**Kick-off: three-motor metal strip robot car**

Our customer sells construction kits to schools under its own brand and has them made under contract. It wants a wired robot car built from perforated metal strips: two driven wheels, plus a powered disc that spins flat on the floor at the nose, as on a floor scrubber. Pupils from about ten years old build it, drive it and take it apart again. The lesson covers squaring a frame and lengthening a member that is too short.

- Volume: 10,000 a year. School budgets are small, so this is a cheap product.
- It must bolt to kit parts that schools already own: holes at 12.7 mm pitch for M4 screws.
- Storage space per car: 310 x 215 x 90 mm, leads included. Mass up to 400 g.
- At least 0.5 m/s on a smooth, dry classroom floor. It must turn on the spot.
- A 100 g battery pack may ride at the rear later.
- It must take being set down hard, and running into a wall at full speed, without bending.
- Control comes from the existing hand box: 6 V from four AA cells and three reversing channels. Each channel holds 0.3 A, trips at 0.6 A and has about 2.3 ohms in circuit, tether included. The tether has a six-pole connector at 2.5 mm pitch.
- Assembly with screwdrivers and one spanner. No edge may cut a hand.

The maker produces metal toys and teaching kits. Every new tool has to pay for itself on this volume, and soldering is hand work, so keep the joints few.

# The design

**What the floor and the hand box allow**

The hand box sets the power. I look for a motor that runs below 0.3 A and draws more than 0.6 A when stalled, so that the fuse can tell the two apart. A common 48:1 gearmotor gives 200 rpm free and 0.08 N m stalled at 6 V, with 0.16 A free and 1 A stalled. Behind 2.3 ohms it stalls at 6 / (6 + 2.3) = 0.72 A, which trips the fuse with fresh cells and a cool motor.

Wheels of 70 mm give 0.73 m/s free. Wheels of 50 mm would give 0.52 m/s before any load or voltage drop, so they are too small.

**Letting the disc carry the nose**

The nose could ride on a castor with the disc hung clear of the floor, but that adds a part and the disc would do nothing. I let the disc carry the nose. Of the car's 3.2 N it takes about 1.2 N.

What it slides on decides whether the car can turn. On a low-friction acetal, which I take at 0.2, the drag is 0.24 N. The disc sits 205 mm ahead of the axle and the tyres are 172 mm apart, so a turn on the spot asks 0.24 x 205 / 172 = 0.29 N of each tyre, or 0.010 N m. The tyres' own scrub, about 0.8 x 2 N x 20 mm / 4 = 8 N mm, adds 8 x 35 / 172 = 1.6 N mm a wheel and makes it 0.012 N m. On ABS, at 0.35, the disc alone would ask 0.017 N m, and a motor would draw 0.34 A where the hand box holds 0.3 A. On rubber, at 0.8, it would ask 1.1 N of a left tyre that carries 0.93 N, and the tyre would slip. So the disc's plastic rim stands 0.5 mm below its rubber tyre. The tyre is the foremost point of the car and serves as its bumper.

**A square with a narrow fork**

Rails running the full length would need 17 holes, a length of little use in other builds. Instead, two 11-hole rails make a 127 mm square with the cross members, and two 7-hole strips with a 5-hole nose strip make a fork in front. A 13-hole square would bring the car to 217 mm wide, over the limit.

Each cross member is two 7-hole strips lapped over three holes. A single 11-hole strip would save screws, but the lap is the lesson's lengthened member, and it makes six strips alike. The laps leave 1 mm steps, which three 1 mm washers level.

The strips are half-hard cold-rolled steel with the yield of S355, 12.5 mm wide and 1 mm thick. All nine weigh about 77 g. At 2 mm they would add as much again and take the car from about 330 g past 400 g. They are pierced and blanked from coil, which suits 60,000 of the common length a year, then tumbled and powder coated. The 4.4 mm holes leave room for the coat round an M4 screw.

**Buying the gearmotors**

The car needs 30,000 gearmotors a year. Tools for our own cases and gears wouldn't pay against a unit sold everywhere, so I buy the L-shaped BO type, with its motor parallel to the output shaft. Its case carries about 0.5 kg a wheel. With the battery on board the right wheel, which bears more, carries about 1.7 N. The disc pushes 1.2 N along its shaft, which has no thrust bearing, so wear there is to be tested.

| Axis | Needs | Has |
|---|---|---|
| Disc | 0.24 N x 28.5 mm = 0.007 N m | 0.02 N m rated |
| Left wheel, straight | 0.005 N m | 0.02 N m rated |
| Each wheel, turning on the spot | 0.012 N m | 0.02 N m rated |

At the hand box's 0.3 A, each has only 0.013 N m.

**Hanging the wheels under the rails**

The gearbox has its mounting holes 17.5 mm apart, which doesn't match the kit's pitch, so each wheel unit needs a bracket. It is a 1.2 mm S355 angle under the rail's last four holes, with the gearbox inside the angle. The leg ends 6.5 mm short of the axle and so clears the 9 mm hub by 2 mm.

For a sideways knock I allow 9 N at the foot of one tyre, about twice the loaded car's weight. At the leg's upper screw hole that gives 9 x 43.8 / 3.9 mm³ = 102 MPa. The rear cross member takes up to 9 x 54.5 = 491 N mm, or about 363 MPa at a hole, past the yield, so it needs a second layer of strip before the knock is tested.

The rails' undersides stand 52 mm above the floor. The gearmotors reach up to 46.4 mm there, and the front bracket screws end 0.6 mm above them.

**Hanging the disc from the nose**

With its gearbox lengthwise, the disc could sit on the centre line, but the two mounting screws would lie side by side and need a foot about 26 mm wide. I lay the gearbox across the car. Both screws then fall on the centre line, and a Z-shaped bracket with a 12.5 mm tongue holds it. The price is a disc 20.5 mm left of centre.

I take the wall bump as 14 N at the disc's edge. The web sees 14 x 44 / 3.0 mm³, about 205 MPa in bending, and the disc's offset twists it with about 50 MPa of shear. Each fork strip takes half the moment at its holes: 14 x 46 / 2 = 322 N mm on 1.35 mm³, about 240 MPa. The yield is 355.

All three brackets are stamped and bent in progressive dies. Their bends lie along the coil's rolling direction, so the inside radius is 2.7 mm.

**Wheels that push on**

The wheel rims are moulded in ABS and the disc's rim in the low-friction acetal, which is dearer, but a disc takes only 11 g. Each hub grips 8 mm of the shaft, 0.1 mm tight across its flats, so it doesn't rock when the motor reverses, and a 2 mm screw keeps it on. The tyres are compression-moulded natural rubber, stretched on. Each wheel has six windows, and a screwdriver reaches the gearbox screws through them.

**Leads**

Each motor has two soldered joints, six in all. The leads are knotted before an eye in the motor's cap, so a pull doesn't reach the tags. Keyed connectors let each motor come off. All six conductors end in a 2.5 mm pitch socket at the rear left corner, to be tried with the tether's plug. The leads run in the open, where pupils can follow them.

**Building and servicing**

The leads are soldered to the gearmotors first.

1. Lap and screw the front cross member, then add the fork strips and rails.
2. Add the nose strip, the brackets, the rear cross member and the socket. Square the frame and tighten it.
3. Slide the M3 nuts into the gearmotors' pockets and screw the units on from the output side.
4. Push on the wheels and the disc with their tyres, and drive the centre screws.
5. Join the connectors and tape the leads.

The frame takes 19 M4 screws with toothed lock nuts, and one 7 mm spanner fits them all.

**Check against the brief**

- Size: met, at 275 x 192 mm and about 80 mm high over the leads, of 310 x 215 x 90 mm. The stretched tyres add about 1 mm to the length.
- Mass: met, at an estimated 300 to 335 g without the battery, against 400 g.
- Speed: to be tested. With fresh cells and 0.21 A the motor gets 5.5 V and turns at about 167 rpm, which gives 0.61 m/s. Tired cells, or all three motors drawing at once, lower it and may use up the margin. It misses 0.5 m/s when the cells give below about 5.2 V, so the buyer must say how low the cells may run.
- Turning on the spot: to be tested. It needs a tyre grip of about 0.4, so a dusty floor may spoil it. Spinning the disc helps.
- Battery: 100 g ties to the rear cross member. Met for the bearings, at 1.7 N of about 4.9 N a wheel.
- Setting down hard: I estimate 105 MPa in the strips at 3 g with the battery, landing level. On one wheel, 3 x 4.2 = 12.6 N is past the 8 N below: missed until the cross members are doubled, then to be tested.
- Wall: about 240 MPa in the fork strips by the working above. To be tested.
- Hand box: partly missed. Straight running takes 0.21 A, the disc 0.23 A and a turn on the spot 0.16 + 0.84 x 0.012 / 0.08 = 0.29 A, just under the 0.3 A hold. A hot motor stalls at about 0.62 A, barely above the trip, and tired cells may not trip the fuse at all. The box's switches spring back to off, so such a stall ends when the pupil lets go. This stays open: the motor must draw more when stalled, or the buyer agree to another fuse. At 0.3 A a wheel gives 0.013 N m, of which the tyres' scrub takes 0.002. The disc's friction must therefore stay below 0.2 x 0.011 / 0.010 = 0.22, so the current in a turn is to be measured on a classroom floor and may not pass 0.3 A.
- Kit holes, tools and lesson: met, with 4.4 mm holes at 12.7 mm pitch, screwdrivers, one 7 mm spanner and the laps.
- Edges: to be tested. All the strips and brackets are tumbled before coating, as the coat alone may not cover a burr. The rails and the nose bracket, the longest and the most bent of them, get checked first. The four 12 mm screws stand 5 to 6 mm out below their nuts and must be 8 mm ones.
- Volume: it isn't shown that each tool pays for itself on 10,000 a year. Cost: not costed. Both need tool and part prices before release.

The weak spot is the flat frame. I estimate that it bends for good from about 17 N pressed on its middle, or 8 N on one wheel with the far side held. Strips on edge would be far stiffer, but they couldn't be screwed flat to each other. Doubling the cross members adds about 31 g and has to be worked out. The nose also sags by an estimated 0.75 mm. The left wheel has to overcome more of the off-centre disc's drag, so the car will drift a little to the left.

design.py (build123d, millimetres) builds the pieces and their assembly, and ends with product, the parts list, where each made piece names the folder of its shop programs. Its other words: bodies: what moves as one, the first standing still; joins: how the copies of a body hold; joints: a tree, each at 0 in the pose drawn; rolls: how it runs on the floor; cables: drawn only; order: each copy with the way it comes from, and how far; show: about six seconds of the product at work; along: threaded on before the wire is fixed; in_place: wound, tied or threaded where it sits; carries: the load of its use; yearly: how many are made in a year; spec: the ratings, loads, sizes and flows of such a product; drives: what moves each axis; tools: tool points with their payload.

FILE: design.py
"""Strip car from a school construction kit: two driven wheels and a spinning nose disc, each on its own gearmotor."""
import math

from build123d import *


# ---- Strips and frame; the nose points to -x, the robot's left is -y
PITCH = 12.7
STRIP_W = 12.5
STRIP_T = 1  # as thick as a large M4 washer, which packs the lapped strips level
STRIP_CORNER = 2
STRIP_HOLE = 4.4  # for M4 screws, with room for the powder coat
RAIL_HOLES, STRIP_HOLES, NOSE_HOLES = 11, 7, 5
RAIL_Y = (RAIL_HOLES - 1) * PITCH / 2
REAR_X = (RAIL_HOLES - 1) * PITCH
FORK_Y = (NOSE_HOLES - 1) * PITCH / 2
FORK_X = -(STRIP_HOLES - 1) * PITCH
HALF_Y = RAIL_Y - (STRIP_HOLES - 1) * PITCH / 2  # middle of each strip of a cross member
LAP_YS = (-PITCH, 0, PITCH)
RAIL_Z = 52  # underside of the rails
FRONT_Z = RAIL_Z - 2 * STRIP_T  # underside of the left front strip
NOSE_Z = FRONT_Z - STRIP_T
REAR_Z = RAIL_Z + STRIP_T
FRAME_SCREWS = {"Short screw": 6, "Rear screw": 8, "Long screw": 12}  # lengths, M4; the long ones, at the front corners and fork tips, stand out below their nuts
HEAD_D, HEAD_H = 7.5, 2.2
NUT_H, LOCK_D, LOCK_T, LOCK_TEETH = 3.2, 8, 0.5, 11  # the nuts' captive lock washers

# ---- Axes
AXLE_X, AXLE_Z = 113, 35
FACE_Y = 71.5  # output faces of the two wheel gearboxes
DISC_X, FACE_Z = -92, 15.5  # axis of the disc, and the output face of its gearbox
TURNS = (45, 54, 22.5)

# ---- Brackets
BRACKET_T = 1.2
BEND_R = 2.7  # inside; this wide because the bends lie along the coil's rolling direction
BRACKET_HOLES = 4  # in line with the rail's last four; the first and the last take screws
BRACKET_X = REAR_X - (BRACKET_HOLES - 1) * PITCH
LEG_FROM, LEG_TO = -26, -6.5  # along the gearbox, from the output shaft
LEG_BELOW = 13  # below the axle
LEG_Y = FACE_Y - RAIL_Y
LEG_AXLE = (AXLE_X - BRACKET_X, AXLE_Z - RAIL_Z + BRACKET_T)  # the axle, in the bracket's x and z
INSIDE_R = 0.5
MOUNT_CLEAR = 3.4  # for M3 screws
PEG_CLEAR = 4.5
WEB_X = 0  # front face of the nose bracket's web, from its screws
FLANGE_BACK = 7.25  # rear edge of the nose bracket's flange, from its screws
RELIEF_W = 1.5  # beside a bend; its round end lies past the bend's start
FOOT_PAST = 13  # beyond the gearbox's middle
FOOT_X = DISC_X - FORK_X  # the gearbox's middle, from the nose bracket's screws
FOOT_Z = FACE_Z - NOSE_Z + BRACKET_T

# ---- Gearmotor: the L-shaped BO (TT) unit, bought complete. Its output shaft is its z axis and points to -z; its motor stands at -x
RATIO, FREE_RPM, STALL = 48, 200, 0.08  # at 6 V; N m
BOX_FROM, BOX_TO, BOX_W, BOX_T = -33, 11, 22.5, 14
BOX_CORNER, BOX_EDGE = 2, 0.5
SEAM_Z = BOX_T / 2
CORNER_XS, CORNER_Y = (-30.3, 8.3), 8.5
CASE_SCREWS = [(CORNER_XS[1], CORNER_Y), (CORNER_XS[0], -CORNER_Y)]
SMALL_SCREW, CASE_SCREW_L, CAP_SCREW_L = 2.2, 12, 8  # the unit's own tapping screws
SHAFT_D, SHAFT_FLATS, SHAFT_L = 5.4, 3.7, 9  # the standard BO shaft
FLATS_L, SHAFT_PILOT, SHAFT_PILOT_L, SHAFT_PLAY = 8.5, 1.6, 8, 0.1
RING_D, RING_OUT = 9, 0.4  # round the shaft
MOUNT_X, MOUNT_SPAN, MOUNT_HOLE = -20.5, 17.5, 3  # the standard BO holes, right through, for M3 screws and nuts
MOUNTS = [(MOUNT_X, side * MOUNT_SPAN / 2) for side in (-1, 1)]
MOUNT_SCREW_L, MOUNT_NUT_AF, MOUNT_NUT_H = 18, 5.5, 2.4  # ISO 7045 and ISO 4032, M3
NUT_POCKET, NUT_POCKET_H = 5.6, 3.2  # open to the side at the foot of the motor's socket: keeps a nut from turning
PEG_X, PEG_D, PEG_OUT = -11, 4, 2  # the standard BO locating peg
DISC_Y = MOUNT_X  # the nose gearbox's screws lie on the centre line
MOTOR_X, SOCKET_Z = -23.5, 22
SEAT_Z, CAN_PLAY = 17.5, 0.2
EAR_X, EAR_D = 14, 5
MOTOR_D, MOTOR_FLATS, MOTOR_L, MOTOR_END = 20.1, 15.1, 25, 5  # size 130
MOTOR_BOSS, MOTOR_BOSS_H, MOTOR_SHAFT = 6.1, 1.5, 2
TAG_X, TAG_Y, TAG_Z, TAG_W, TAG_T = 2.5, 10.6, 22, 2, 0.4  # solder tags, both at the motor's -y flat
TAG_WINDOW = (8.5, 2.5)
CAP_L, CAP_W, CAP_CORNER, CAP_EDGE = 22.4, 18, 7.5, 2
CAP_WALL, CAP_FLANGE, CAP_FLANGE_D = 1, 1.5, 23.8
CAP_DEPTH = SEAT_Z + MOTOR_L - SOCKET_Z
CAP_BOSS, CAP_BOSS_H, CAP_HOLE = 11.4, 0.8, 6.4
EYE_X, EYE_Y, EYE_D, EYE_HOLE = 8.5, -9.8, 4.2, 2.2  # eyes in the cap's flange; either takes the pull of both leads

# ---- Mouldings
DRAFT = 1
BORE_DRAFT = 0.6
LEAD_IN = 0.3
HUB_GRIP = 0.1  # the hubs are pushed on the standard BO shaft, this much tight across its flats
HUB_D, HUB_GAP, HUB_FLOOR, HUB_WELL = 9, 1, 2, 4.4
HUB_SCREW, HUB_SCREW_L, HUB_CLEAR = 2, 8, 2.3  # a tapping screw in the shaft's end

# ---- Drive wheels
TYRE_D, TYRE_W = 2 * AXLE_Z, 19.6
TYRE_RIBS, RIB_DEPTH = 90, 0.7
TYRE_STRETCH = 1.4  # the tyres' bores are moulded 2 % under their seats
RIM_D, RIM_W, RIM_WALL, WEB_T = 65, 20, 1.8, 2
RIM_OUT = 14.5  # the web's middle, from the gearbox
BEAD_W, BEAD_H = 3, 0.6  # keeps the tyre on
WINDOWS, WINDOW_ANGLE, WINDOW_FROM, WINDOW_TO, WINDOW_TIP = 6, 27, 6, 28, 1.8

# ---- Nose disc
DISC_D, DISC_T, DISC_EDGE = 70, 8, 1.5
DISC_NOTCHES, NOTCH_D, NOTCH_DEPTH, NOTCH_GAP = 32, 4, 0.8, 0.5
DISC_RIM_D, DISC_RIM_WALL, DISC_RIM_ABOVE = 58, 2, 4.3
DISC_LIP_D, DISC_LIP_Z = 60, -2.8  # the tyre sits on this lip
DISC_SKID = 0.5  # the lip stands out below the tyre, so that the nose slides on plastic
DISC_RIM_BELOW = DISC_T / 2 + DISC_SKID
DISC_HOLES, DISC_HOLE_D, DISC_HOLE_CIRCLE = 8, 7, 36
DISC_OUT = FACE_Z - DISC_RIM_BELOW  # the web's underside, from the gearbox

# ---- Leads and connectors
WIRE_D, WIRE_HOLE, WIRE_GRIP, POLE = 0.9, 1.3, 2, 2.5
PINK_SIZE, PINK_AT, PINK_SLOPE = (14, 7, 5), (-41, 2, 60), 25
WHITE_SIZE, WHITE_AT = (10, 5.5, 3), (17, 40, 65)
LEFT_PLUG_AT = (109.5, -51, 30)
TAPE_L = 6
BUNDLE_TAPE, LEAD_TAPE = (5.5, 2.3), (4.5, 1)  # outside and bore: round four wires, and round one
TAPES = [((-56, 2, 51), (4, 0, 3)), ((73, 53, 49), (-3, -2, 4))]  # middle and direction
TETHER_SIZE, TETHER_POLES, TETHER_EAR_T = (7.5, 10, 11), (2, 3), 2
TETHER_AT, TETHER_Y = (-11, 1.5), PITCH - RAIL_Y  # its middle, from its screw; the screw's hole

UP = (Align.CENTER, Align.CENTER, Align.MIN)
DOWN = (Align.CENTER, Align.CENTER, Align.MAX)


def lean(height, angle=DRAFT):
    """What a drafted wall gives up over a height."""
    return height * math.tan(math.radians(angle))


def polar(radius, angle):
    return radius * math.cos(math.radians(angle)), radius * math.sin(math.radians(angle))


def corners_at(sketch, points):
    return [v for v in sketch.vertices() if any(math.dist((v.X, v.Y), p) < 0.01 for p in points)]


def round_edges(part, diameter, *heights):
    """The circular edges of that diameter at those heights."""
    return [e for e in part.edges().filter_by(GeomType.CIRCLE)
            if abs(2 * e.radius - diameter) < 0.001 and any(abs(e.arc_center.Z - z) < 0.001 for z in heights)]


def flatted(diameter, flats):
    """A circle with two flats, which face +y and -y."""
    with BuildSketch() as section:
        Circle(diameter / 2)
        Rectangle(2 * diameter, flats, mode=Mode.INTERSECT)
    return section.sketch


# ---- Strips and brackets
def strip_outline(holes):
    with BuildSketch() as outline:
        RectangleRounded((holes - 1) * PITCH + STRIP_W, STRIP_W, STRIP_CORNER)
        with GridLocations(PITCH, 0, holes, 1):
            Circle(STRIP_HOLE / 2, mode=Mode.SUBTRACT)
    return outline.sketch


def make_rail():
    with BuildPart() as rail:
        extrude(strip_outline(RAIL_HOLES), STRIP_T)
    return rail.part


def make_strip():
    with BuildPart() as strip:
        extrude(strip_outline(STRIP_HOLES), STRIP_T)
    return strip.part


def make_nose_strip():
    with BuildPart() as strip:
        extrude(strip_outline(NOSE_HOLES), STRIP_T)
    return strip.part


def make_right_bracket():
    """An angle under the rail; its origin is the underside of the first screw hole."""
    axle_x, axle_z = LEG_AXLE
    x0, x1, bend_y = axle_x + LEG_FROM, axle_x + LEG_TO, LEG_Y - BEND_R
    t, toe = BRACKET_T, axle_z - LEG_BELOW
    with BuildPart() as bracket:
        with BuildSketch() as flange:
            with Locations(((BRACKET_HOLES - 1) * PITCH / 2, 0)):
                add(strip_outline(BRACKET_HOLES))
            with Locations((x0 - RELIEF_W, bend_y)):
                Rectangle(x1 - x0 + 2 * RELIEF_W, STRIP_W, align=Align.MIN, mode=Mode.SUBTRACT)
            with Locations((x0 - RELIEF_W / 2, bend_y), (x1 + RELIEF_W / 2, bend_y)):
                Circle(RELIEF_W / 2, mode=Mode.SUBTRACT)
            fillet(corners_at(flange, [(x0 - RELIEF_W, STRIP_W / 2), (x1 + RELIEF_W, STRIP_W / 2)]), INSIDE_R)
        extrude(amount=BRACKET_T)
        with BuildSketch(Plane.YZ.offset(x0)) as leg:
            Polygon((0, 0), (LEG_Y, 0), (LEG_Y, toe), (LEG_Y + t, toe), (LEG_Y + t, t), (0, t), align=None)
            fillet(corners_at(leg.sketch_local, [(LEG_Y, 0)]), BEND_R)
            fillet(corners_at(leg.sketch_local, [(LEG_Y + t, t)]), BEND_R + t)
            Rectangle(2 * bend_y, 4 * t, mode=Mode.SUBTRACT)
        extrude(amount=x1 - x0, dir=(1, 0, 0))
        fillet(bracket.edges().filter_by(Axis.Y).group_by(Axis.Z)[0], STRIP_CORNER)
        with BuildSketch(Plane.XZ.offset(-LEG_Y)):
            with Locations(*[(axle_x + x, axle_z + y) for x, y in MOUNTS]):
                Circle(MOUNT_CLEAR / 2)
            with Locations((axle_x + PEG_X, axle_z)):
                Circle(PEG_CLEAR / 2)
        extrude(amount=-BRACKET_T, mode=Mode.SUBTRACT)
    return bracket.part


def make_left_bracket():
    with BuildPart() as bracket:
        add(make_right_bracket())
        mirror(about=Plane.XZ, mode=Mode.REPLACE)
    return bracket.part


def make_nose_bracket():
    """A Z under the nose strip; its origin is the flange's underside, between the screws."""
    t, half, toe = BRACKET_T, STRIP_W / 2, FOOT_X - FOOT_PAST
    root = WEB_X + t + BEND_R
    with BuildPart() as bracket:
        with BuildSketch() as flange:
            with Locations((-half, 0)):
                RectangleRounded(half + FLANGE_BACK, 2 * PITCH + STRIP_W, STRIP_CORNER, align=(Align.MIN, Align.CENTER))
            with GridLocations(0, 2 * PITCH, 1, 2):
                Circle(STRIP_HOLE / 2, mode=Mode.SUBTRACT)
            with Locations((root, 0)):
                Rectangle(STRIP_W, STRIP_W + 2 * RELIEF_W, align=(Align.MAX, Align.CENTER), mode=Mode.SUBTRACT)
                with GridLocations(0, STRIP_W + RELIEF_W, 1, 2):
                    Circle(RELIEF_W / 2, mode=Mode.SUBTRACT)
            fillet(corners_at(flange, [(-half, side * (half + RELIEF_W)) for side in (-1, 1)]), 2 * INSIDE_R)
        extrude(amount=t)
        with BuildSketch(Plane.XZ) as web:
            Polygon((root + t, t), (WEB_X, t), (WEB_X, FOOT_Z), (toe, FOOT_Z), (toe, FOOT_Z - t), (WEB_X + t, FOOT_Z - t), (WEB_X + t, 0), (root + t, 0), align=None)
            fillet(corners_at(web.sketch_local, [(WEB_X, FOOT_Z), (WEB_X + t, 0)]), BEND_R)
            fillet(corners_at(web.sketch_local, [(WEB_X, t), (WEB_X + t, FOOT_Z - t)]), BEND_R + t)
        extrude(amount=half, both=True)
        fillet(bracket.edges().filter_by(Axis.Z).group_by(Axis.X)[0], STRIP_CORNER)
        with Locations(*[(FOOT_X + y, 0, FOOT_Z) for _, y in MOUNTS]):
            Hole(MOUNT_CLEAR / 2, t)
    return bracket.part


# ---- Wheels and disc; the hub points to +z
def hub_bore(floor, top):
    """The seat for the standard BO shaft, with its lead-in. The flats, which grip, have no draft."""
    flats, depth = SHAFT_FLATS - HUB_GRIP, top - floor
    with BuildPart() as room:
        with Locations((0, 0, floor)):
            Cone(*[SHAFT_D / 2 + end * lean(depth / 2, BORE_DRAFT) for end in (-1, 1)], depth, align=UP)
            Box(2 * SHAFT_D, flats, depth, align=UP, mode=Mode.INTERSECT)
        extrude(Plane.XY.offset(top) * flatted(SHAFT_D + 2 * LEAD_IN, flats + 2 * LEAD_IN), -2 * LEAD_IN, taper=45)
    return room.part


def bead(radius):
    """The corners of the bead round a wheel's rim, from below to above."""
    return [(radius, -BEAD_W / 2), (radius + BEAD_H, BEAD_H - BEAD_W / 2), (radius + BEAD_H, BEAD_W / 2 - BEAD_H), (radius, BEAD_W / 2)]


def make_wheel_rim():
    """Its origin is the middle of the web."""
    outer, inner, edge, web = RIM_D / 2, RIM_D / 2 - RIM_WALL, RIM_W / 2, WEB_T / 2
    top, floor = RIM_OUT - HUB_GAP, RIM_OUT - SHAFT_L
    lips = [(r, side * edge) for side in (-1, 1) for r in (outer - lean(edge, BORE_DRAFT), inner + lean(edge))]
    with BuildPart() as rim:
        with BuildSketch(Plane.XZ) as section:
            Polygon((0, -web), (inner, -web), lips[1], lips[0], *bead(outer), lips[2], lips[3], (inner, web),
                    (HUB_D / 2, web), (HUB_D / 2 - lean(top), top), (0, top), align=None)
            fillet(corners_at(section.sketch_local, [(inner, -web), (inner, web), (HUB_D / 2, web)]), web)
            fillet(corners_at(section.sketch_local, lips), INSIDE_R)
        revolve(axis=Axis.Z)
        with BuildSketch() as window:
            with BuildLine():
                left, right = polar(WINDOW_TO, WINDOW_ANGLE / 2), polar(WINDOW_TO, -WINDOW_ANGLE / 2)
                Polyline(left, (WINDOW_FROM, WINDOW_TIP / 2), (WINDOW_FROM, -WINDOW_TIP / 2), right)
                ThreePointArc(right, (WINDOW_TO, 0), left)
            make_face()
            fillet(window.vertices(), INSIDE_R)
            opening = window.sketch_local
            with PolarLocations(0, WINDOWS):
                add(opening)
        extrude(amount=WEB_T, both=True, mode=Mode.SUBTRACT)
        add(hub_bore(floor, top), mode=Mode.SUBTRACT)
        Hole(HUB_CLEAR / 2)
        with Locations((0, 0, -web)):  # well for the screw's head
            well = floor - HUB_FLOOR + web
            Cone(HUB_WELL / 2 + lean(well), HUB_WELL / 2, well, align=UP, mode=Mode.SUBTRACT)
        fillet(round_edges(rim, HUB_WELL, floor - HUB_FLOOR), LEAD_IN)
    return rim.part


def make_wheel_tyre():
    crest, bore, step = TYRE_D / 2, (RIM_D - TYRE_STRETCH) / 2, 360 / TYRE_RIBS
    rib = [(crest - RIB_DEPTH, -0.35), (crest, -0.2), (crest, 0.2), (crest - RIB_DEPTH, 0.35)]  # radius, part of a step
    with BuildPart() as tyre:
        with BuildSketch():
            Polygon(*[polar(r, (k + part) * step) for k in range(TYRE_RIBS) for r, part in rib], align=None)
        extrude(amount=TYRE_W / 2, both=True)
        with BuildSketch(Plane.XZ):
            Polygon((0, -TYRE_W / 2), (bore, -TYRE_W / 2), *bead(bore), (bore, TYRE_W / 2), (0, TYRE_W / 2), align=None)
        revolve(axis=Axis.Z, mode=Mode.SUBTRACT)
    return tyre.part


def make_disc_rim():
    """Its origin is the underside of the web, level with the tyre's middle."""
    seat, lip, inner, top = DISC_RIM_D / 2, DISC_LIP_D / 2, DISC_RIM_D / 2 - DISC_RIM_WALL, DISC_OUT - HUB_GAP
    skid = [(inner + lean(DISC_RIM_BELOW), -DISC_RIM_BELOW), (lip - lean(DISC_RIM_BELOW + DISC_LIP_Z), -DISC_RIM_BELOW)]
    brim = [(seat - lean(DISC_RIM_ABOVE - DISC_LIP_Z, BORE_DRAFT), DISC_RIM_ABOVE), (inner + lean(DISC_RIM_ABOVE), DISC_RIM_ABOVE)]
    with BuildPart() as rim:
        with BuildSketch(Plane.XZ) as section:
            Polygon((0, 0), (inner, 0), *skid, (lip, DISC_LIP_Z), (seat, DISC_LIP_Z), *brim, (inner, WEB_T),
                    (HUB_D / 2, WEB_T), (HUB_D / 2 - lean(top), top), (0, top), align=None)
            fillet(corners_at(section.sketch_local, [(inner, 0), (inner, WEB_T), (HUB_D / 2, WEB_T), *skid, *brim]), INSIDE_R)
        revolve(axis=Axis.Z)
        with PolarLocations(DISC_HOLE_CIRCLE / 2, DISC_HOLES):
            Hole(DISC_HOLE_D / 2)
        add(hub_bore(DISC_OUT - SHAFT_L, top), mode=Mode.SUBTRACT)
        Hole(HUB_CLEAR / 2)
    return rim.part


def make_disc_tyre():
    outer, bore, lip, side = DISC_D / 2, (DISC_RIM_D - TYRE_STRETCH) / 2, (DISC_LIP_D - TYRE_STRETCH) / 2, DISC_T / 2
    with BuildPart() as tyre:
        with BuildSketch(Plane.XZ) as section:
            Polygon((outer, -side), (outer, side), (bore - lean(side - DISC_LIP_Z, BORE_DRAFT), side), (bore, DISC_LIP_Z),
                    (lip, DISC_LIP_Z), (lip, -side), align=None)
            fillet(corners_at(section.sketch_local, [(outer, -side), (outer, side)]), DISC_EDGE)
        revolve(axis=Axis.Z)
        # tread: notches in both shoulders, staggered
        for way, start in ((1, 0), (-1, 180 / DISC_NOTCHES)):
            with BuildSketch(Plane.XY.offset(way * NOTCH_GAP)):
                with PolarLocations(outer - NOTCH_DEPTH + NOTCH_D / 2, DISC_NOTCHES, start_angle=start):
                    Circle(NOTCH_D / 2)
            extrude(amount=way * side, mode=Mode.SUBTRACT)
    return tyre.part


# ---- The bought gearmotor, from outside
def box_outline():
    """The gearbox at its seam."""
    with BuildSketch(Plane.XY.offset(SEAM_Z)) as outline:
        with Locations(((BOX_FROM + BOX_TO) / 2, 0)):
            RectangleRounded(BOX_TO - BOX_FROM, BOX_W, BOX_CORNER)
    return outline.sketch


def eared(diameter):
    """A circle with the two ears that the cap's screws go through."""
    with BuildSketch() as outline:
        Circle(diameter / 2)
        SlotCenterToCenter(2 * EAR_X, EAR_D)
    return outline.sketch


def make_gear_case():
    with BuildPart() as case:
        extrude(box_outline(), -SEAM_Z, taper=DRAFT)
        fillet(case.edges().group_by(Axis.Z)[0], BOX_EDGE)
        Cylinder(RING_D / 2, RING_OUT, align=DOWN)
        with Locations((PEG_X, 0)):
            Cylinder(PEG_D / 2, PEG_OUT, align=DOWN)
        chamfer(round_edges(case, PEG_D, -PEG_OUT), LEAD_IN)
        Hole((SHAFT_D + SHAFT_PLAY) / 2)
        with Locations(*[(x, 0) for x in CORNER_XS]), GridLocations(0, 2 * CORNER_Y, 1, 2):
            Hole(SMALL_SCREW / 2)
        with Locations(*MOUNTS):
            Hole(MOUNT_HOLE / 2)
    return case.part


def make_gear_lid():
    with BuildPart() as lid:
        extrude(box_outline(), BOX_T - SEAM_Z, taper=DRAFT)
        fillet(lid.edges().group_by(Axis.Z)[-1], BOX_EDGE)
        # the motor's socket with its ears
        extrude(Pos(MOTOR_X, 0, SEAM_Z) * eared(BOX_W + 2 * lean(SOCKET_Z - SEAM_Z, BORE_DRAFT)), SOCKET_Z - SEAM_Z, taper=BORE_DRAFT)
        extrude(Pos(MOTOR_X, 0, SEAT_Z) * flatted(MOTOR_D + CAN_PLAY, MOTOR_FLATS + CAN_PLAY), SOCKET_Z - SEAT_Z, mode=Mode.SUBTRACT)
        with Locations((MOTOR_X, 0, SOCKET_Z)), GridLocations(2 * EAR_X, 0, 2, 1):
            Hole(SMALL_SCREW / 2)
        # corner holes: those at the output end go through, those under the socket are blind
        for x, top in zip(CORNER_XS, (CASE_SCREW_L + 1, BOX_T)):
            with Locations((x, 0, SEAM_Z)), GridLocations(0, 2 * CORNER_Y, 1, 2):
                Cylinder(SMALL_SCREW / 2, top - SEAM_Z, align=UP, mode=Mode.SUBTRACT)
        # the mounting holes and their nuts' pockets
        with Locations(*[(x, y, BOX_T) for x, y in MOUNTS]):
            Cylinder(MOUNT_HOLE / 2, BOX_T - SEAM_Z, align=DOWN, mode=Mode.SUBTRACT)
        with BuildSketch(Plane.XY.offset(BOX_T)):
            with Locations(*MOUNTS):
                RegularPolygon(NUT_POCKET / 2, 6, major_radius=False, rotation=30)
            with Locations((MOUNT_X, 0)), GridLocations(0, MOUNT_SPAN + NUT_POCKET, 1, 2):
                Rectangle(NUT_POCKET, NUT_POCKET)
        extrude(amount=NUT_POCKET_H, mode=Mode.SUBTRACT)
    return lid.part


def make_motor():
    """Its front face lies on z = 0 and the can above it."""
    with BuildPart() as motor:
        extrude(flatted(MOTOR_D, MOTOR_FLATS), MOTOR_L - MOTOR_END)
        extrude(Plane.XY.offset(MOTOR_L - MOTOR_END) * flatted(MOTOR_D - 1, MOTOR_FLATS - 1), MOTOR_END)  # the brushes' end cap
        with Locations((0, 0, MOTOR_L)):
            Cylinder(MOTOR_BOSS / 2, MOTOR_BOSS_H, align=UP)
            Cylinder(MOTOR_SHAFT / 2, MOTOR_BOSS_H + LEAD_IN, align=UP)
        with Locations((0, -TAG_Y / 2, TAG_Z)), GridLocations(2 * TAG_X, 0, 2, 1):
            Box(TAG_W, TAG_Y, TAG_T, align=UP)
    return motor.part


def make_motor_cap():
    top = CAP_DEPTH + CAP_WALL
    with BuildPart() as cap:
        for z in (0, top):
            with BuildSketch(Plane.XY.offset(z)) as section:
                add(flatted(*[size + 2 * lean(top - z, BORE_DRAFT) for size in (CAP_L, CAP_W)]))
                fillet([v for v in section.vertices() if abs(v.Y) > 1], CAP_CORNER)
        loft(ruled=True)
        fillet(cap.edges().group_by(Axis.Z)[-1], CAP_EDGE)
        with BuildSketch():
            add(eared(CAP_FLANGE_D))
            with Locations((0, EYE_Y)), GridLocations(2 * EYE_X, 0, 2, 1):
                Circle(EYE_D / 2)
                Circle(EYE_HOLE / 2, mode=Mode.SUBTRACT)
        extrude(amount=CAP_FLANGE)
        with Locations((0, 0, top)):
            Cone(CAP_BOSS / 2, CAP_BOSS / 2 - CAP_BOSS_H, CAP_BOSS_H, align=UP)
        extrude(flatted(MOTOR_D + CAN_PLAY, MOTOR_FLATS + CAN_PLAY), CAP_DEPTH - MOTOR_END, mode=Mode.SUBTRACT)
        extrude(flatted(MOTOR_D - 1 + CAN_PLAY, MOTOR_FLATS - 1 + CAN_PLAY), CAP_DEPTH, mode=Mode.SUBTRACT)
        Hole(CAP_HOLE / 2)
        with GridLocations(2 * EAR_X, 0, 2, 1):
            Hole(SMALL_SCREW / 2)
        with BuildSketch(Plane.XZ):  # the motor's tags come through here
            with Locations((0, SEAT_Z + TAG_Z - SOCKET_Z)):
                RectangleRounded(*TAG_WINDOW, INSIDE_R)
        extrude(amount=TAG_Y, mode=Mode.SUBTRACT)
    return cap.part


def make_output_shaft():
    with BuildPart() as shaft:
        with Locations((0, 0, -SHAFT_L)):
            Cylinder(SHAFT_D / 2, SHAFT_L + SEAM_Z, align=UP)
            with GridLocations(0, SHAFT_FLATS + SHAFT_D, 1, 2):
                Box(SHAFT_D, SHAFT_D, FLATS_L, align=UP, mode=Mode.SUBTRACT)
        chamfer(shaft.edges().group_by(Axis.Z)[0], LEAD_IN)
        with Locations((0, 0, -SHAFT_L)):
            Cylinder(SHAFT_PILOT / 2, SHAFT_PILOT_L, align=UP, mode=Mode.SUBTRACT)
    return shaft.part


# ---- Other bought parts
def cross_recess(head_d, head_h):
    with BuildPart() as recess:
        with BuildSketch(Plane.XZ, Plane.YZ):
            Polygon((-0.27 * head_d, head_h), (-0.08 * head_d, 0.2 * head_h), (0.08 * head_d, 0.2 * head_h), (0.27 * head_d, head_h), align=None)
        extrude(amount=0.06 * head_d, both=True)
    return recess.part


def make_frame_screw(length):
    """M4, with the kit's low mushroom head."""
    with BuildPart() as screw:
        with BuildSketch(Plane.XZ):
            with BuildLine():
                brim, crown = (HEAD_D / 2, 0.5), (0.4, HEAD_H)
                Polyline(crown, (0, HEAD_H), (0, -length), (1.5, -length), (2, 0.5 - length), (2, 0), (HEAD_D / 2, 0), brim)
                RadiusArc(brim, crown, -0.65 * HEAD_D)
            make_face()
        revolve(axis=Axis.Z)
        add(cross_recess(HEAD_D, HEAD_H), mode=Mode.SUBTRACT)
    return screw.part


def make_tapping_screw(d, length, head_d, head_h):
    """A pan head screw for plastics."""
    with BuildPart() as screw:
        with BuildSketch(Plane.XZ):
            with BuildLine():
                brim, crown = (head_d / 2, 0.5 * head_h), (0.3 * head_d, head_h)
                Polyline(crown, (0, head_h), (0, -length), (0.1 * d, -length), (d / 2, 0.8 * d - length), (d / 2, 0), (head_d / 2, 0), brim)
                RadiusArc(brim, crown, -0.8 * head_h)
            make_face()
        revolve(axis=Axis.Z)
        add(cross_recess(head_d, head_h), mode=Mode.SUBTRACT)
    return screw.part


def make_mounting_screw():
    """ISO 7045 M3."""
    head_d, head_h = 5.6, 2.4
    with BuildPart() as screw:
        Cylinder(head_d / 2, head_h, align=UP)
        fillet(screw.edges().group_by(Axis.Z)[-1], head_h / 2)
        Cylinder(MOUNT_HOLE / 2, MOUNT_SCREW_L, align=DOWN)
        chamfer(screw.edges().group_by(Axis.Z)[0], LEAD_IN)
        add(cross_recess(head_d, head_h), mode=Mode.SUBTRACT)
    return screw.part


def make_mounting_nut():
    """ISO 4032 M3, with two flats facing +x and -x."""
    with BuildPart() as nut:
        with BuildSketch():
            RegularPolygon(MOUNT_NUT_AF / 2, 6, major_radius=False, rotation=30)
        extrude(amount=MOUNT_NUT_H)
        Hole(MOUNT_HOLE / 2)
    return nut.part


def make_nut():
    """M4, with a captive toothed lock washer, which is pressed flat on z = 0."""
    with BuildPart() as nut:
        with BuildSketch(Plane.XZ):
            with Locations((0, LOCK_T)):
                Polygon((2, 0), (3.45, 0), (4.1, 0.45), (4.1, NUT_H - 0.45), (3.45, NUT_H), (2, NUT_H), align=None)
        revolve(axis=Axis.Z)
        with BuildSketch():
            RegularPolygon(3.5, 6, major_radius=False)
        extrude(amount=LOCK_T + NUT_H, mode=Mode.INTERSECT)
        with BuildSketch():
            Circle(LOCK_D / 2)
            Circle(4.3 / 2, mode=Mode.SUBTRACT)
            with PolarLocations(LOCK_D / 2, LOCK_TEETH):
                Rectangle(1.6, 0.7, mode=Mode.SUBTRACT)
        extrude(amount=LOCK_T)
    return nut.part


def make_washer():
    """ISO 7093 M4."""
    with BuildPart() as washer:
        Cylinder(12 / 2, 1, align=UP)
        Hole(4.3 / 2)
    return washer.part


def poles(across, high):
    return [((i - (across - 1) / 2) * POLE, (k - (high - 1) / 2) * POLE) for i in range(across) for k in range(high)]


def make_connector(size, rows):
    """A mated in-line plug and socket along x, with a latch on top and wires at both ends."""
    length, width, height = size
    with BuildPart() as connector:
        Box(length, width, height)
        fillet(connector.edges().filter_by(Axis.X), INSIDE_R)
        with BuildSketch(Plane.YZ):  # seam between plug and socket
            Rectangle(width, height)
            Rectangle(width - 0.8, height - 0.8, mode=Mode.SUBTRACT)
        extrude(amount=0.3, mode=Mode.SUBTRACT)
        with Locations((0, 0, height / 2)):
            Box(length / 2, width / 3, 1)
        for side in (-1, 1):
            with BuildSketch(Plane.YZ.offset(side * length / 2)):
                with Locations(*poles(2, rows)):
                    Circle(WIRE_HOLE / 2)
            extrude(amount=-side * WIRE_GRIP, mode=Mode.SUBTRACT)
    return connector.part


def make_tape_wrap(diameter, bore):
    with BuildPart() as wrap:
        Cone(diameter / 2, diameter / 3, TAPE_L)
        Hole(bore / 2)
    return wrap.part


def make_tether_socket():
    """Keyed, with its mouth up and the wires below; its origin is the top of the ear's hole."""
    deep, wide, high = TETHER_SIZE
    x, y = TETHER_AT
    mouth = high / 2
    with BuildPart() as socket:
        with BuildSketch():
            with Locations((x, y)):
                RectangleRounded(wide / 2 - x, wide, INSIDE_R, align=(Align.MIN, Align.CENTER))
            Circle(STRIP_HOLE / 2, mode=Mode.SUBTRACT)
        extrude(amount=-TETHER_EAR_T)
        with Locations((x, y)):
            Box(deep, wide, high, align=DOWN)
            Box(deep - 2, wide - 2, mouth, align=DOWN, mode=Mode.SUBTRACT)
            with Locations((-deep / 2, POLE)):  # key slot
                Box(3, 1.5, mouth, align=DOWN, mode=Mode.SUBTRACT)
        with Locations((x, y, -mouth)), GridLocations(POLE, POLE, *TETHER_POLES):
            Box(0.64, 0.64, mouth - 1, align=UP)
        with Locations((x, y, -high)), GridLocations(POLE, POLE, *TETHER_POLES):
            Cylinder(WIRE_HOLE / 2, WIRE_GRIP, align=UP, mode=Mode.SUBTRACT)
    return socket.part

# ---- Places: the left, right and nose gearmotors, and what turns in them
UNITS = [Pos(AXLE_X, -FACE_Y, AXLE_Z) * Rot(-90, 0, 0), Pos(AXLE_X, FACE_Y, AXLE_Z) * Rot(90, 0, 0), Pos(DISC_X, DISC_Y, FACE_Z) * Rot(0, 0, -90)]
SPINS = [-TURNS[0], TURNS[1], TURNS[2]]
OUTPUTS = [unit * Rot(0, 0, spin) for unit, spin in zip(UNITS, SPINS)]
MOTORS = [unit * Pos(MOTOR_X, 0, SEAT_Z) for unit in UNITS]
CAPS = [unit * Pos(MOTOR_X, 0, SOCKET_Z) for unit in UNITS]
WHEELS = [output * Pos(0, 0, -RIM_OUT) for output in OUTPUTS[:2]]
DISC = OUTPUTS[2] * Pos(0, 0, -DISC_OUT)
PINK = Pos(PINK_AT) * Rot(0, -PINK_SLOPE, 0)
WHITE = Pos(WHITE_AT)
LEFT_PLUG = Pos(LEFT_PLUG_AT) * Rot(0, 90, 0)
WRAPS = [Plane(at, z_dir=way).location for at, way in TAPES]
TETHER = Pos(REAR_X, TETHER_Y, REAR_Z)
ACROSS, FLIP = Rot(0, 0, 90), Rot(180, 0, 0)

# Frame screws: x, y, and the underside and top of what they clamp
SHORT_BOLTS = [*[(0, y, FRONT_Z, RAIL_Z) for y in (*LAP_YS, -FORK_Y, FORK_Y)],
               *[(FORK_X, y, NOSE_Z - BRACKET_T, FRONT_Z) for y in (-PITCH, PITCH)],
               *[(BRACKET_X, y, RAIL_Z - BRACKET_T, REAR_Z) for y in (-RAIL_Y, RAIL_Y)],
               *[(REAR_X, y, REAR_Z, REAR_Z + 2 * STRIP_T) for y in LAP_YS]]
REAR_BOLTS = [(REAR_X, -RAIL_Y, RAIL_Z - BRACKET_T, REAR_Z + STRIP_T), (REAR_X, RAIL_Y, RAIL_Z - BRACKET_T, REAR_Z + 2 * STRIP_T),
              (REAR_X, TETHER_Y, REAR_Z - TETHER_EAR_T, REAR_Z + STRIP_T)]
LONG_BOLTS = [(0, -RAIL_Y, FRONT_Z, REAR_Z), (0, RAIL_Y, FRONT_Z + STRIP_T, REAR_Z), (FORK_X, -FORK_Y, NOSE_Z, RAIL_Z), (FORK_X, FORK_Y, NOSE_Z, FRONT_Z + STRIP_T)]

if __name__ == "__main__":
    rail, strip, nut, washer = make_rail(), make_strip(), make_nut(), make_washer()
    short_screw, rear_screw, long_screw = map(make_frame_screw, FRAME_SCREWS.values())
    cap_screw, case_screw = (make_tapping_screw(SMALL_SCREW, length, 4.2, 1.8) for length in (CAP_SCREW_L, CASE_SCREW_L))
    hub_screw, lead_connector = make_tapping_screw(HUB_SCREW, HUB_SCREW_L, 3.8, 1.6), make_connector(WHITE_SIZE, 1)
    case, lid, cap, motor, shaft = make_gear_case(), make_gear_lid(), make_motor_cap(), make_motor(), make_output_shaft()
    mounting_screw, mounting_nut = make_mounting_screw(), make_mounting_nut()
    rim, tyre = make_wheel_rim(), make_wheel_tyre()
    assembly = Compound(children=[
        Pos(0, -HALF_Y, FRONT_Z) * ACROSS * strip,  # Strip-1
        Pos(0, HALF_Y, FRONT_Z + STRIP_T) * ACROSS * strip,  # Strip-2
        Pos(FORK_X / 2, -FORK_Y, FRONT_Z + STRIP_T) * strip,  # Strip-3
        Pos(FORK_X / 2, FORK_Y, FRONT_Z) * strip,  # Strip-4
        Pos(REAR_X, -HALF_Y, REAR_Z) * ACROSS * strip,  # Strip-5
        Pos(REAR_X, HALF_Y, REAR_Z + STRIP_T) * ACROSS * strip,  # Strip-6
        *[Pos(REAR_X / 2, y, RAIL_Z) * rail for y in (-RAIL_Y, RAIL_Y)],  # Rail
        Pos(FORK_X, 0, NOSE_Z) * ACROSS * make_nose_strip(),  # Nose strip-1
        Pos(BRACKET_X, -RAIL_Y, RAIL_Z - BRACKET_T) * make_left_bracket(),  # Left bracket-1
        Pos(BRACKET_X, RAIL_Y, RAIL_Z - BRACKET_T) * make_right_bracket(),  # Right bracket-1
        Pos(FORK_X, 0, NOSE_Z - BRACKET_T) * make_nose_bracket(),  # Nose bracket-1
        *[Pos(x, y, top) * short_screw for x, y, _, top in SHORT_BOLTS],  # Short screw
        *[Pos(x, y, top) * rear_screw for x, y, _, top in REAR_BOLTS],  # Rear screw
        *[Pos(x, y, top) * long_screw for x, y, _, top in LONG_BOLTS],  # Long screw
        *[Pos(x, y, under) * FLIP * nut for x, y, under, _ in SHORT_BOLTS + REAR_BOLTS + LONG_BOLTS],  # Nut
        Pos(0, -RAIL_Y, FRONT_Z + STRIP_T) * washer,  # Washer-1
        Pos(FORK_X, -FORK_Y, FRONT_Z) * washer,  # Washer-2
        Pos(REAR_X, RAIL_Y, REAR_Z) * washer,  # Washer-3
        *[unit * case for unit in UNITS],  # Gear case
        *[unit * lid for unit in UNITS],  # Gear lid
        *[output * shaft for output in OUTPUTS],  # Output shaft
        *[place * motor for place in MOTORS],  # Motor
        *[place * cap for place in CAPS],  # Motor cap
        *[place * Pos(x, 0, CAP_FLANGE) * cap_screw for place in CAPS for x in (-EAR_X, EAR_X)],  # Cap screw
        *[unit * Pos(x, y) * FLIP * case_screw for unit in UNITS for x, y in CASE_SCREWS],  # Case screw
        *[unit * Pos(x, y, -BRACKET_T) * FLIP * mounting_screw for unit in UNITS for x, y in MOUNTS],  # Mounting screw
        *[unit * Pos(x, y, BOX_T) * mounting_nut for unit in UNITS for x, y in MOUNTS],  # Mounting nut
        *[wheel * rim for wheel in WHEELS],  # Wheel rim
        *[wheel * tyre for wheel in WHEELS],  # Wheel tyre
        DISC * make_disc_rim(),  # Disc rim-1
        DISC * make_disc_tyre(),  # Disc tyre-1
        *[output * Pos(0, 0, -SHAFT_L - HUB_FLOOR) * FLIP * hub_screw for output in OUTPUTS],  # Hub screw
        PINK * make_connector(PINK_SIZE, 2),  # Nose connector-1
        WHITE * lead_connector,  # Lead connector-1
        LEFT_PLUG * lead_connector,  # Lead connector-2
        WRAPS[0] * make_tape_wrap(*BUNDLE_TAPE),  # Bundle tape-1
        WRAPS[1] * make_tape_wrap(*LEAD_TAPE),  # Lead tape-1
        TETHER * make_tether_socket(),  # Tether socket-1
    ])


# ---- The product
def point(place, *local):
    return [round(v, 3) for v in (place * Pos(*local)).position]


def direction(place, *local):
    return [round(b - a, 3) for a, b in zip(point(place, 0, 0, 0), point(place, *local))]


def port(place, at, out):
    """Where a wire is fixed, and the way it leaves."""
    return point(place, *at), direction(place, *out)


def tag(motor, end):
    """The tag toward that end of the gearbox; its lead leaves toward the cap's flange."""
    return port(MOTORS[motor], (end * TAG_X, WIRE_D / 2 - TAG_Y, TAG_Z), (0, 0, -1))


def through_eye(motor, end, lane):
    """Down the cap and through the eye at that end; lane 1 is the lead from the nearer tag, and -1 the other."""
    x = end * (EYE_X + lane * WIRE_D / 2)
    halfway = (x + end * lane * TAG_X) / 2, -TAG_Y, CAP_DEPTH / 2 - 2
    return [point(CAPS[motor], *halfway), *[point(CAPS[motor], x, EYE_Y, z) for z in (2 * CAP_FLANGE, -1)]]


def pole(place, size, end, y, z=0):
    return port(place, (end * (size[0] / 2 - WIRE_GRIP), y * POLE / 2, z * POLE / 2), (end, 0, 0))


def tether(k):
    x, y = poles(*TETHER_POLES)[k]
    return port(TETHER, (TETHER_AT[0] + x, TETHER_AT[1] + y, WIRE_GRIP - TETHER_SIZE[2]), (0, 0, -1))


def wire(colour, start, between, end):
    """One conductor from port to port; it leaves each port straight."""
    def ahead(at, way):
        return [a + (WIRE_GRIP + 1) * w for a, w in zip(at, way)]

    points = [start[0], ahead(*start), *map(list, between), ahead(*end), end[0]]
    steps = [(Vector(b) - Vector(a)).normalized() for a, b in zip(points, points[1:])]
    ways = [steps[0], steps[0], *[(a + b).normalized() for a, b in zip(steps[1:-2], steps[2:-1])], steps[-1], steps[-1]]
    return {"d": WIRE_D, "finish": f"{colour} plastic", "through": [["frame", p, [round(v, 3) for v in w]] for p, w in zip(points, ways)]}


def through_tape(k, x, y):
    return [point(WRAPS[k], x * WIRE_D / 2, y * WIRE_D / 2, z) for z in (-TAPE_L / 2, 0, TAPE_L / 2)]


def shifted(points, dy=0, dz=0):
    return [(x, y + dy, z + dz) for x, y, z in points]


def into_tether(k):
    """A loop under the rear cross member, from behind."""
    x, y, z = tether(k)[0]
    return [(x + 11, y + 6, z - 5), (x + 4, y + 1, z - 7.5)]


def from_left_plug(side, k):
    """A loop from the left motor's connector up to the tether's socket."""
    (x0, y0, z), (x1, y1, _) = pole(LEFT_PLUG, WHITE_SIZE, 1, side)[0], tether(k)[0]
    return [(x0 + 2, y0, z - 7.5), (x0 + 6.5, y0, z - 7.5), (x0 + 8.5, y0, z - 2), (x1, y1, z + 7)]


RED, BLACK = "#a8383e", "#1c1a1c"
RED_ARCH = [(-24, 4, 70), (-13, 8, 74), (-2, 12, 77), (10, 15, 79), (21, 18, 75), (32, 19, 70)]
BLACK_ARCH = [(-21, 4, 68), (-4, 10, 72), (12, 15, 71), (32, 19, 68)]
TRUNK = [(54, 20, 61), (72, 20, 57), (96, 17, 57), (113, 8, 59), (124, -9, 59.5), (132, -22, 56.5), (136, -31, 49), (133, -39, 42)]
UNDER_RAIL = [(74, -56, 47.5), (90, -54, 48.5), (103, -52.5, 46.5), (108.5, -52, 41)]
NAMES = ["left wheel", "right wheel", "disc"]
GEARMOTOR = f"BO (TT) gear motor 1:{RATIO}, L-shaped, 3-6 V, {FREE_RPM} rpm, {STALL} N m and 1 A stalled, shaft on one side"
STEEL = "structural steel S355"
ABOVE, BELOW = [0, 0, 1], [0, 0, -1]


def copies(name, *numbers):
    return [f"{name}-{n}" for n in numbers]


def put(names, way, travel=15):
    return {"put": names, "from": way, "travel": travel}


def bolted(name, *numbers):
    """Frame screws from above, then their nuts from below."""
    first = {"Short screw": 0, "Rear screw": len(SHORT_BOLTS), "Long screw": len(SHORT_BOLTS + REAR_BOLTS)}[name]
    return [put(copies(name, *numbers), ABOVE), put(copies("Nut", *[first + n for n in numbers]), BELOW)]


def gearmotor(n):
    """Gearmotor n as it comes, and the two nuts that are slid into its pockets."""
    unit = [f"{name}-{n}" for name in ("Gear case", "Gear lid", "Output shaft", "Motor", "Motor cap")]
    unit += copies("Case screw", 2 * n - 1, 2 * n) + copies("Cap screw", 2 * n - 1, 2 * n)
    nuts = [put([f"Mounting nut-{2 * n - 1 + k}"], direction(UNITS[n - 1], 0, side, 0), 10) for k, side in enumerate((-1, 1))]
    return {"group": f"gearmotor {n}", "steps": [{"put": unit}, *nuts]}


RUNNERS = [("Wheel rim-1", "Wheel tyre-1"), ("Wheel rim-2", "Wheel tyre-2"), ("Disc rim-1", "Disc tyre-1")]
AXES = [[0, -1, 0], [0, -1, 0], [0, 0, 1]]  # both wheels run forward when they turn the positive way


def made(folder, material, finish):
    return {"folder": folder, "material": material, "finish": finish}


def of_gearmotor(material, finish, grams):
    return {"bought": GEARMOTOR, "material": material, "finish": finish, "grams": grams}


product = {
    "name": "Three-motor strip car with a spinning nose disc",
    "yearly": 10000,
    "pieces": {
        "Strip": made("strip", STEEL, "#aeb0b3 paint"),
        "Rail": made("rail", STEEL, "#f7961e paint"),
        "Nose strip": made("nose_strip", STEEL, "#ee4f32 paint"),
        "Left bracket": made("left_bracket", STEEL, "#eebc35 paint"),
        "Right bracket": made("right_bracket", STEEL, "#eebc35 paint"),
        "Nose bracket": made("nose_bracket", STEEL, "#eebc35 paint"),
        "Wheel rim": made("wheel_rim", "ABS", "#c40f14 plastic"),
        "Wheel tyre": made("wheel_tyre", "rubber NR", "black rubber"),
        "Disc rim": made("disc_rim", "POM", "#3f8f3a plastic"),  # a low-friction grade
        "Disc tyre": made("disc_tyre", "rubber NR", "black rubber"),
        "Gear case": of_gearmotor("ABS", "#edc62f plastic", 5),
        "Gear lid": of_gearmotor("ABS", "#edc62f plastic", 5.5),
        "Output shaft": of_gearmotor("nylon", "white plastic", 0.8),
        "Motor": of_gearmotor("steel", "zinc steel", 17),
        "Motor cap": of_gearmotor("PP", "#d3c6ba plastic", 1.4),  # milky and half clear
        "Case screw": of_gearmotor("steel", "zinc steel", 0.4),
        "Cap screw": of_gearmotor("steel", "zinc steel", 0.3),
        **{name: {"bought": f"mushroom head screw M4x{length}, cross recess", "material": "steel", "finish": "zinc steel",
                  "threads": [{"male": True, "d": 4, "pitch": 0.7, "from": [0, 0, 0], "to": [0, 0, -length]}]} for name, length in FRAME_SCREWS.items()},
        "Nut": {"bought": "hexagon nut M4 with captive toothed lock washer (Keps)", "material": "steel", "finish": "zinc steel",
                "threads": [{"male": False, "d": 4, "pitch": 0.7, "from": [0, 0, LOCK_T], "to": [0, 0, LOCK_T + NUT_H]}]},
        "Washer": {"bought": "large or penny washer ISO7093 M4, 12 x 1, zinc steel", "material": "steel", "finish": "zinc steel"},
        "Hub screw": {"bought": f"TAPPING {HUB_SCREW}x{HUB_SCREW_L}"},
        "Mounting screw": {"bought": f"ISO7045 M3x{MOUNT_SCREW_L}"},
        "Mounting nut": {"bought": "ISO4032 M3"},
        # Each in-line connector is a plug and a socket that pull apart, drawn as one piece
        "Nose connector": {"bought": "wire-to-wire connector, 4 poles, keyed, 2.5 mm pitch, 3 A", "material": "nylon", "finish": "#d2a79c plastic", "grams": 0.8},
        "Lead connector": {"bought": "wire-to-wire connector, 2 poles, keyed, 2.5 mm pitch, 3 A", "material": "nylon", "finish": "white plastic", "grams": 0.3},
        "Bundle tape": {"bought": "PVC insulating tape, 6 mm wide, wound round four leads", "material": "PVC", "finish": "black plastic", "grams": 0.1},
        "Lead tape": {"bought": "PVC insulating tape, 6 mm wide, wound round a lead", "material": "PVC", "finish": "black plastic", "grams": 0.1},
        "Tether socket": {"bought": "socket with screw ear, 6 poles, keyed, 2.5 mm pitch, 3 A", "material": "nylon", "finish": "white plastic", "grams": 1.5},
    },
    "bodies": {
        "frame": ["Strip-1"],
        **{NAMES[n - 1]: [f"Output shaft-{n}", f"Hub screw-{n}", *RUNNERS[n - 1]] for n in (1, 2, 3)},
    },
    "joins": [*[[f"Output shaft-{n}", RUNNERS[n - 1][0], "press"] for n in (1, 2, 3)],
              *[[rim_copy, tyre_copy, "press"] for rim_copy, tyre_copy in RUNNERS]],  # the tyres are stretched on
    "joints": [{"name": name, "type": "hinge", "on": "frame", "moves": name, "at": point(unit, 0, 0, SEAM_Z / 2), "axis": axis}
               for name, unit, axis in zip(NAMES, UNITS, AXES)],
    # Peak is the stall torque, rated a quarter of it, and the speed that without load. The disc's acetal rim slides under 1.2 N with a
    # friction of 0.2, and asks 0.007 N m. The left wheel, which takes more of that drag, asks 0.005, and 0.011 while speeding up at 1 m/s2.
    # A pivot turn with the disc at rest asks 0.012 of each wheel, and a grip of 0.4 of its tyre.
    "drives": [{"joint": NAMES[n - 1], "by": [f"Gear case-{n}", f"Output shaft-{n}"], "rated": STALL / 4, "peak": STALL,
                "speed": 6 * FREE_RPM, "brake": False} for n in (1, 2, 3)],
    "tools": [{"on": "Strip-6", "at": [REAR_X, 0, REAR_Z + 2 * STRIP_T], "payload_kg": 0.1}],  # no tool or deck: a battery may be tied on here
    "carries": [{"on": ["Strip-5", "Strip-6"], "newtons": 1}],
    "rolls": {"along": [-1, 0, 0], "wheels": [["left wheel", "Wheel tyre-1"], ["right wheel", "Wheel tyre-2"]]},
    # Supply: one rail, 6 V and 3 A at most, from four AA cells in the hand box, which is a controller of its own and is left out. The box has
    # the master switch, which is the stop, and a 2 A resettable fuse against a short in the box. For each motor it has a double-pole reversing
    # switch of 3 A that springs back to off, so that no motor is left stalled, and a resettable fuse that holds 0.3 A and trips at 0.6 A.
    # A motor runs on 0.23 A or less, and on 0.29 A for the seconds of a pivot turn. Stalled behind the 2.3 ohms of fresh cells, fuse and
    # tether it draws 0.72 A, and 0.62 A when hot. The tether plugs into Tether socket-1
    #   poles 1 and 4: left switch, Motor-1, 1 A stalled at 6 V, by Lead connector-2
    #   poles 2 and 5: right switch, Motor-2, 1 A stalled at 6 V, by Nose connector-1 and Lead connector-1; its leads are swapped at the tags
    #   poles 3 and 6: disc switch, Motor-3, 1 A stalled at 6 V, by Nose connector-1
    # Every wire is AWG 26, good for 2 A. There are no brakes, encoders, sensors or fans.
    # A motor's leads are soldered to its tags and knotted before an eye of its cap; solder and knots aren't drawn
    "cables": [
        wire(RED, tag(0, 1), [*through_eye(0, -1, -1), (80.6, -53.5, 44.7), (77.5, -57.5, 44.3), (73.5, -66, 44), (74, -73, 49), (69, -72, 56), (62, -66, 59),
             (51, -58, 58), (44, -53, 52), (45, -53, 43), (47, -56, 36), (46.5, -60.5, 29.5), (42.5, -62.5, 22), (48, -62, 18), (52, -60, 25), (51, -58, 38),
             (61, -58, 45), *UNDER_RAIL], pole(LEFT_PLUG, WHITE_SIZE, -1, -1)),
        wire(BLACK, tag(0, -1), [*through_eye(0, -1, 1), (79.4, -53.3, 44.4), (76.2, -55, 42.7), (69.5, -55, 39), (61, -53, 36), (49, -54, 38),
             (37, -55, 42), (28, -52, 47), (22, -56, 55), (20, -64, 59), (19, -72, 56), (20, -74, 42), (22, -72, 25), (31, -68, 14), (44, -66, 18), (50, -65, 31),
             (50, -63, 41), (60, -60, 46), *shifted(UNDER_RAIL, dy=2)], pole(LEFT_PLUG, WHITE_SIZE, -1, 1)),
        wire(RED, pole(LEFT_PLUG, WHITE_SIZE, 1, -1), from_left_plug(-1, 0), tether(0)),
        wire(BLACK, pole(LEFT_PLUG, WHITE_SIZE, 1, 1), from_left_plug(1, 3), tether(3)),
        wire(RED, tag(1, -1), [*through_eye(1, -1, 1), (79.5, 53.3, 25.8), (76.3, 55, 27.5), (72.2, 55.5, 31.5), (71.8, 55.5, 37.5), (75, 55, 42.5),
             *through_tape(1, 0, 0), (62, 46, 64), (51, 44, 68), (38, 42, 66)], pole(WHITE, WHITE_SIZE, 1, 1)),
        wire(BLACK, tag(1, 1), [*through_eye(1, -1, -1), (80.4, 53.6, 24.8), (77, 55.3, 24.8), (72, 54, 28.5), (67.5, 48, 38), (64, 40, 47), (57, 35, 56),
             (40, 38, 62)], pole(WHITE, WHITE_SIZE, 1, -1)),
        wire(RED, pole(WHITE, WHITE_SIZE, -1, 1), [(-5, 35, 67), (-30, 27, 73), (-42, 20, 78), (-55, 15, 76), (-68, 14, 72), (-80, 15, 64), (-86, 19, 52),
             (-83, 19, 43), (-74, 16, 42), (-65, 7, 45), *through_tape(0, 1, 1)], pole(PINK, PINK_SIZE, -1, 1, 1)),
        wire(BLACK, pole(WHITE, WHITE_SIZE, -1, -1), [(-5, 33, 67), (-30, 26, 72), (-47, 20, 72), (-67, 13, 71), (-78, 13, 65), (-85, 17, 52), (-83, 17, 42),
             (-74, 13, 41), (-65, 6, 44), *through_tape(0, 1, -1)], pole(PINK, PINK_SIZE, -1, 1, -1)),
        wire(RED, tag(2, 1), [*through_eye(2, 1, 1), (-101.5, -7.1, 33.8), (-100, -10.3, 32.4), (-96.5, -14, 32.6), (-92, -15.8, 33.5),
             (-84, -18, 36), (-69, -18, 39), (-63, -13, 42), (-64, -3, 43.5), *through_tape(0, -1, 1)], pole(PINK, PINK_SIZE, -1, -1, 1)),
        wire(BLACK, tag(2, -1), [*through_eye(2, 1, -1), (-101.8, -6.1, 33.2), (-100.7, -9.8, 31.2), (-96.8, -14.3, 31.2), (-91, -16.5, 32.2),
             (-83, -19, 34.8), (-70, -19.5, 41), (-65, -13, 43.5), (-63.5, 0, 42), *through_tape(0, -1, -1)], pole(PINK, PINK_SIZE, -1, -1, -1)),
        wire(RED, pole(PINK, PINK_SIZE, 1, 1, 1), [*shifted(RED_ARCH + TRUNK, dy=1), *into_tether(1)], tether(1)),
        wire(RED, pole(PINK, PINK_SIZE, 1, -1, 1), [*RED_ARCH, *TRUNK, *into_tether(2)], tether(2)),
        wire(BLACK, pole(PINK, PINK_SIZE, 1, 1, -1), [*shifted(BLACK_ARCH, dy=1), *shifted(TRUNK, 1, 1), *into_tether(4)], tether(4)),
        wire(BLACK, pole(PINK, PINK_SIZE, 1, -1, -1), [*BLACK_ARCH, *shifted(TRUNK, dz=1), *into_tether(5)], tether(5)),
    ],
    "order": [
        gearmotor(1), gearmotor(2), gearmotor(3),  # their leads are soldered on here
        *[{"group": name, "steps": [{"put": [rim_copy]}, put([tyre_copy], direction(unit, 0, 0, 1), 25)]}
          for name, unit, (rim_copy, tyre_copy) in zip(NAMES, UNITS, RUNNERS)],
        {"put": ["Strip-1"]}, put(["Strip-2"], ABOVE), *bolted("Short screw", 1, 2, 3),
        put(["Strip-3"], ABOVE), put(["Strip-4"], BELOW), *bolted("Short screw", 4, 5),
        put(["Washer-1"], ABOVE), put(copies("Rail", 1, 2), ABOVE), *bolted("Long screw", 1, 2),
        put(copies("Long screw", 3, 4), ABOVE), put(["Washer-2"], BELOW), put(["Nose strip-1"], BELOW), bolted("Long screw", 3, 4)[1],
        put(["Nose bracket-1"], BELOW), *bolted("Short screw", 6, 7),
        put(["Left bracket-1", "Right bracket-1"], BELOW), *bolted("Short screw", 8, 9),
        put(["Strip-5", "Washer-3"], ABOVE), put(["Strip-6"], ABOVE), *bolted("Short screw", 10, 11, 12), *bolted("Rear screw", 1, 2),
        put(["Tether socket-1"], BELOW), *bolted("Rear screw", 3),
        {"put": ["@gearmotor 1"], "path": [[0, 2.5, 0], [0, 0, -40]]}, put(copies("Mounting screw", 1, 2), [0, -1, 0]),
        {"put": ["@gearmotor 2"], "path": [[0, -2.5, 0], [0, 0, -40]]}, put(copies("Mounting screw", 3, 4), [0, 1, 0]),
        put(["@gearmotor 3"], [-1, 0, 0], 30), put(copies("Mounting screw", 5, 6), BELOW),
        *[put([name], direction(unit, 0, 0, -1)) for n, unit in enumerate(UNITS) for name in (f"@{NAMES[n]}", f"Hub screw-{n + 1}")],
        put(["Nose connector-1", "Lead connector-1"], ABOVE), put(["Lead connector-2"], BELOW),  # their halves come on the leads and are plugged together
        {"put": ["Bundle tape-1", "Lead tape-1"], "in_place": "wound"},
    ],
    "show": [{"move": {"disc": 360}, "seconds": 1},
             {"move": {"roll": 300, "disc": 1800}, "seconds": 2.5, "steady": True},
             {"move": {"roll": 0, "disc": 360}, "seconds": 2.5, "steady": True}],
    "spec": {"size": [275, 192, None], "grams": 300, "volts": 6},
}
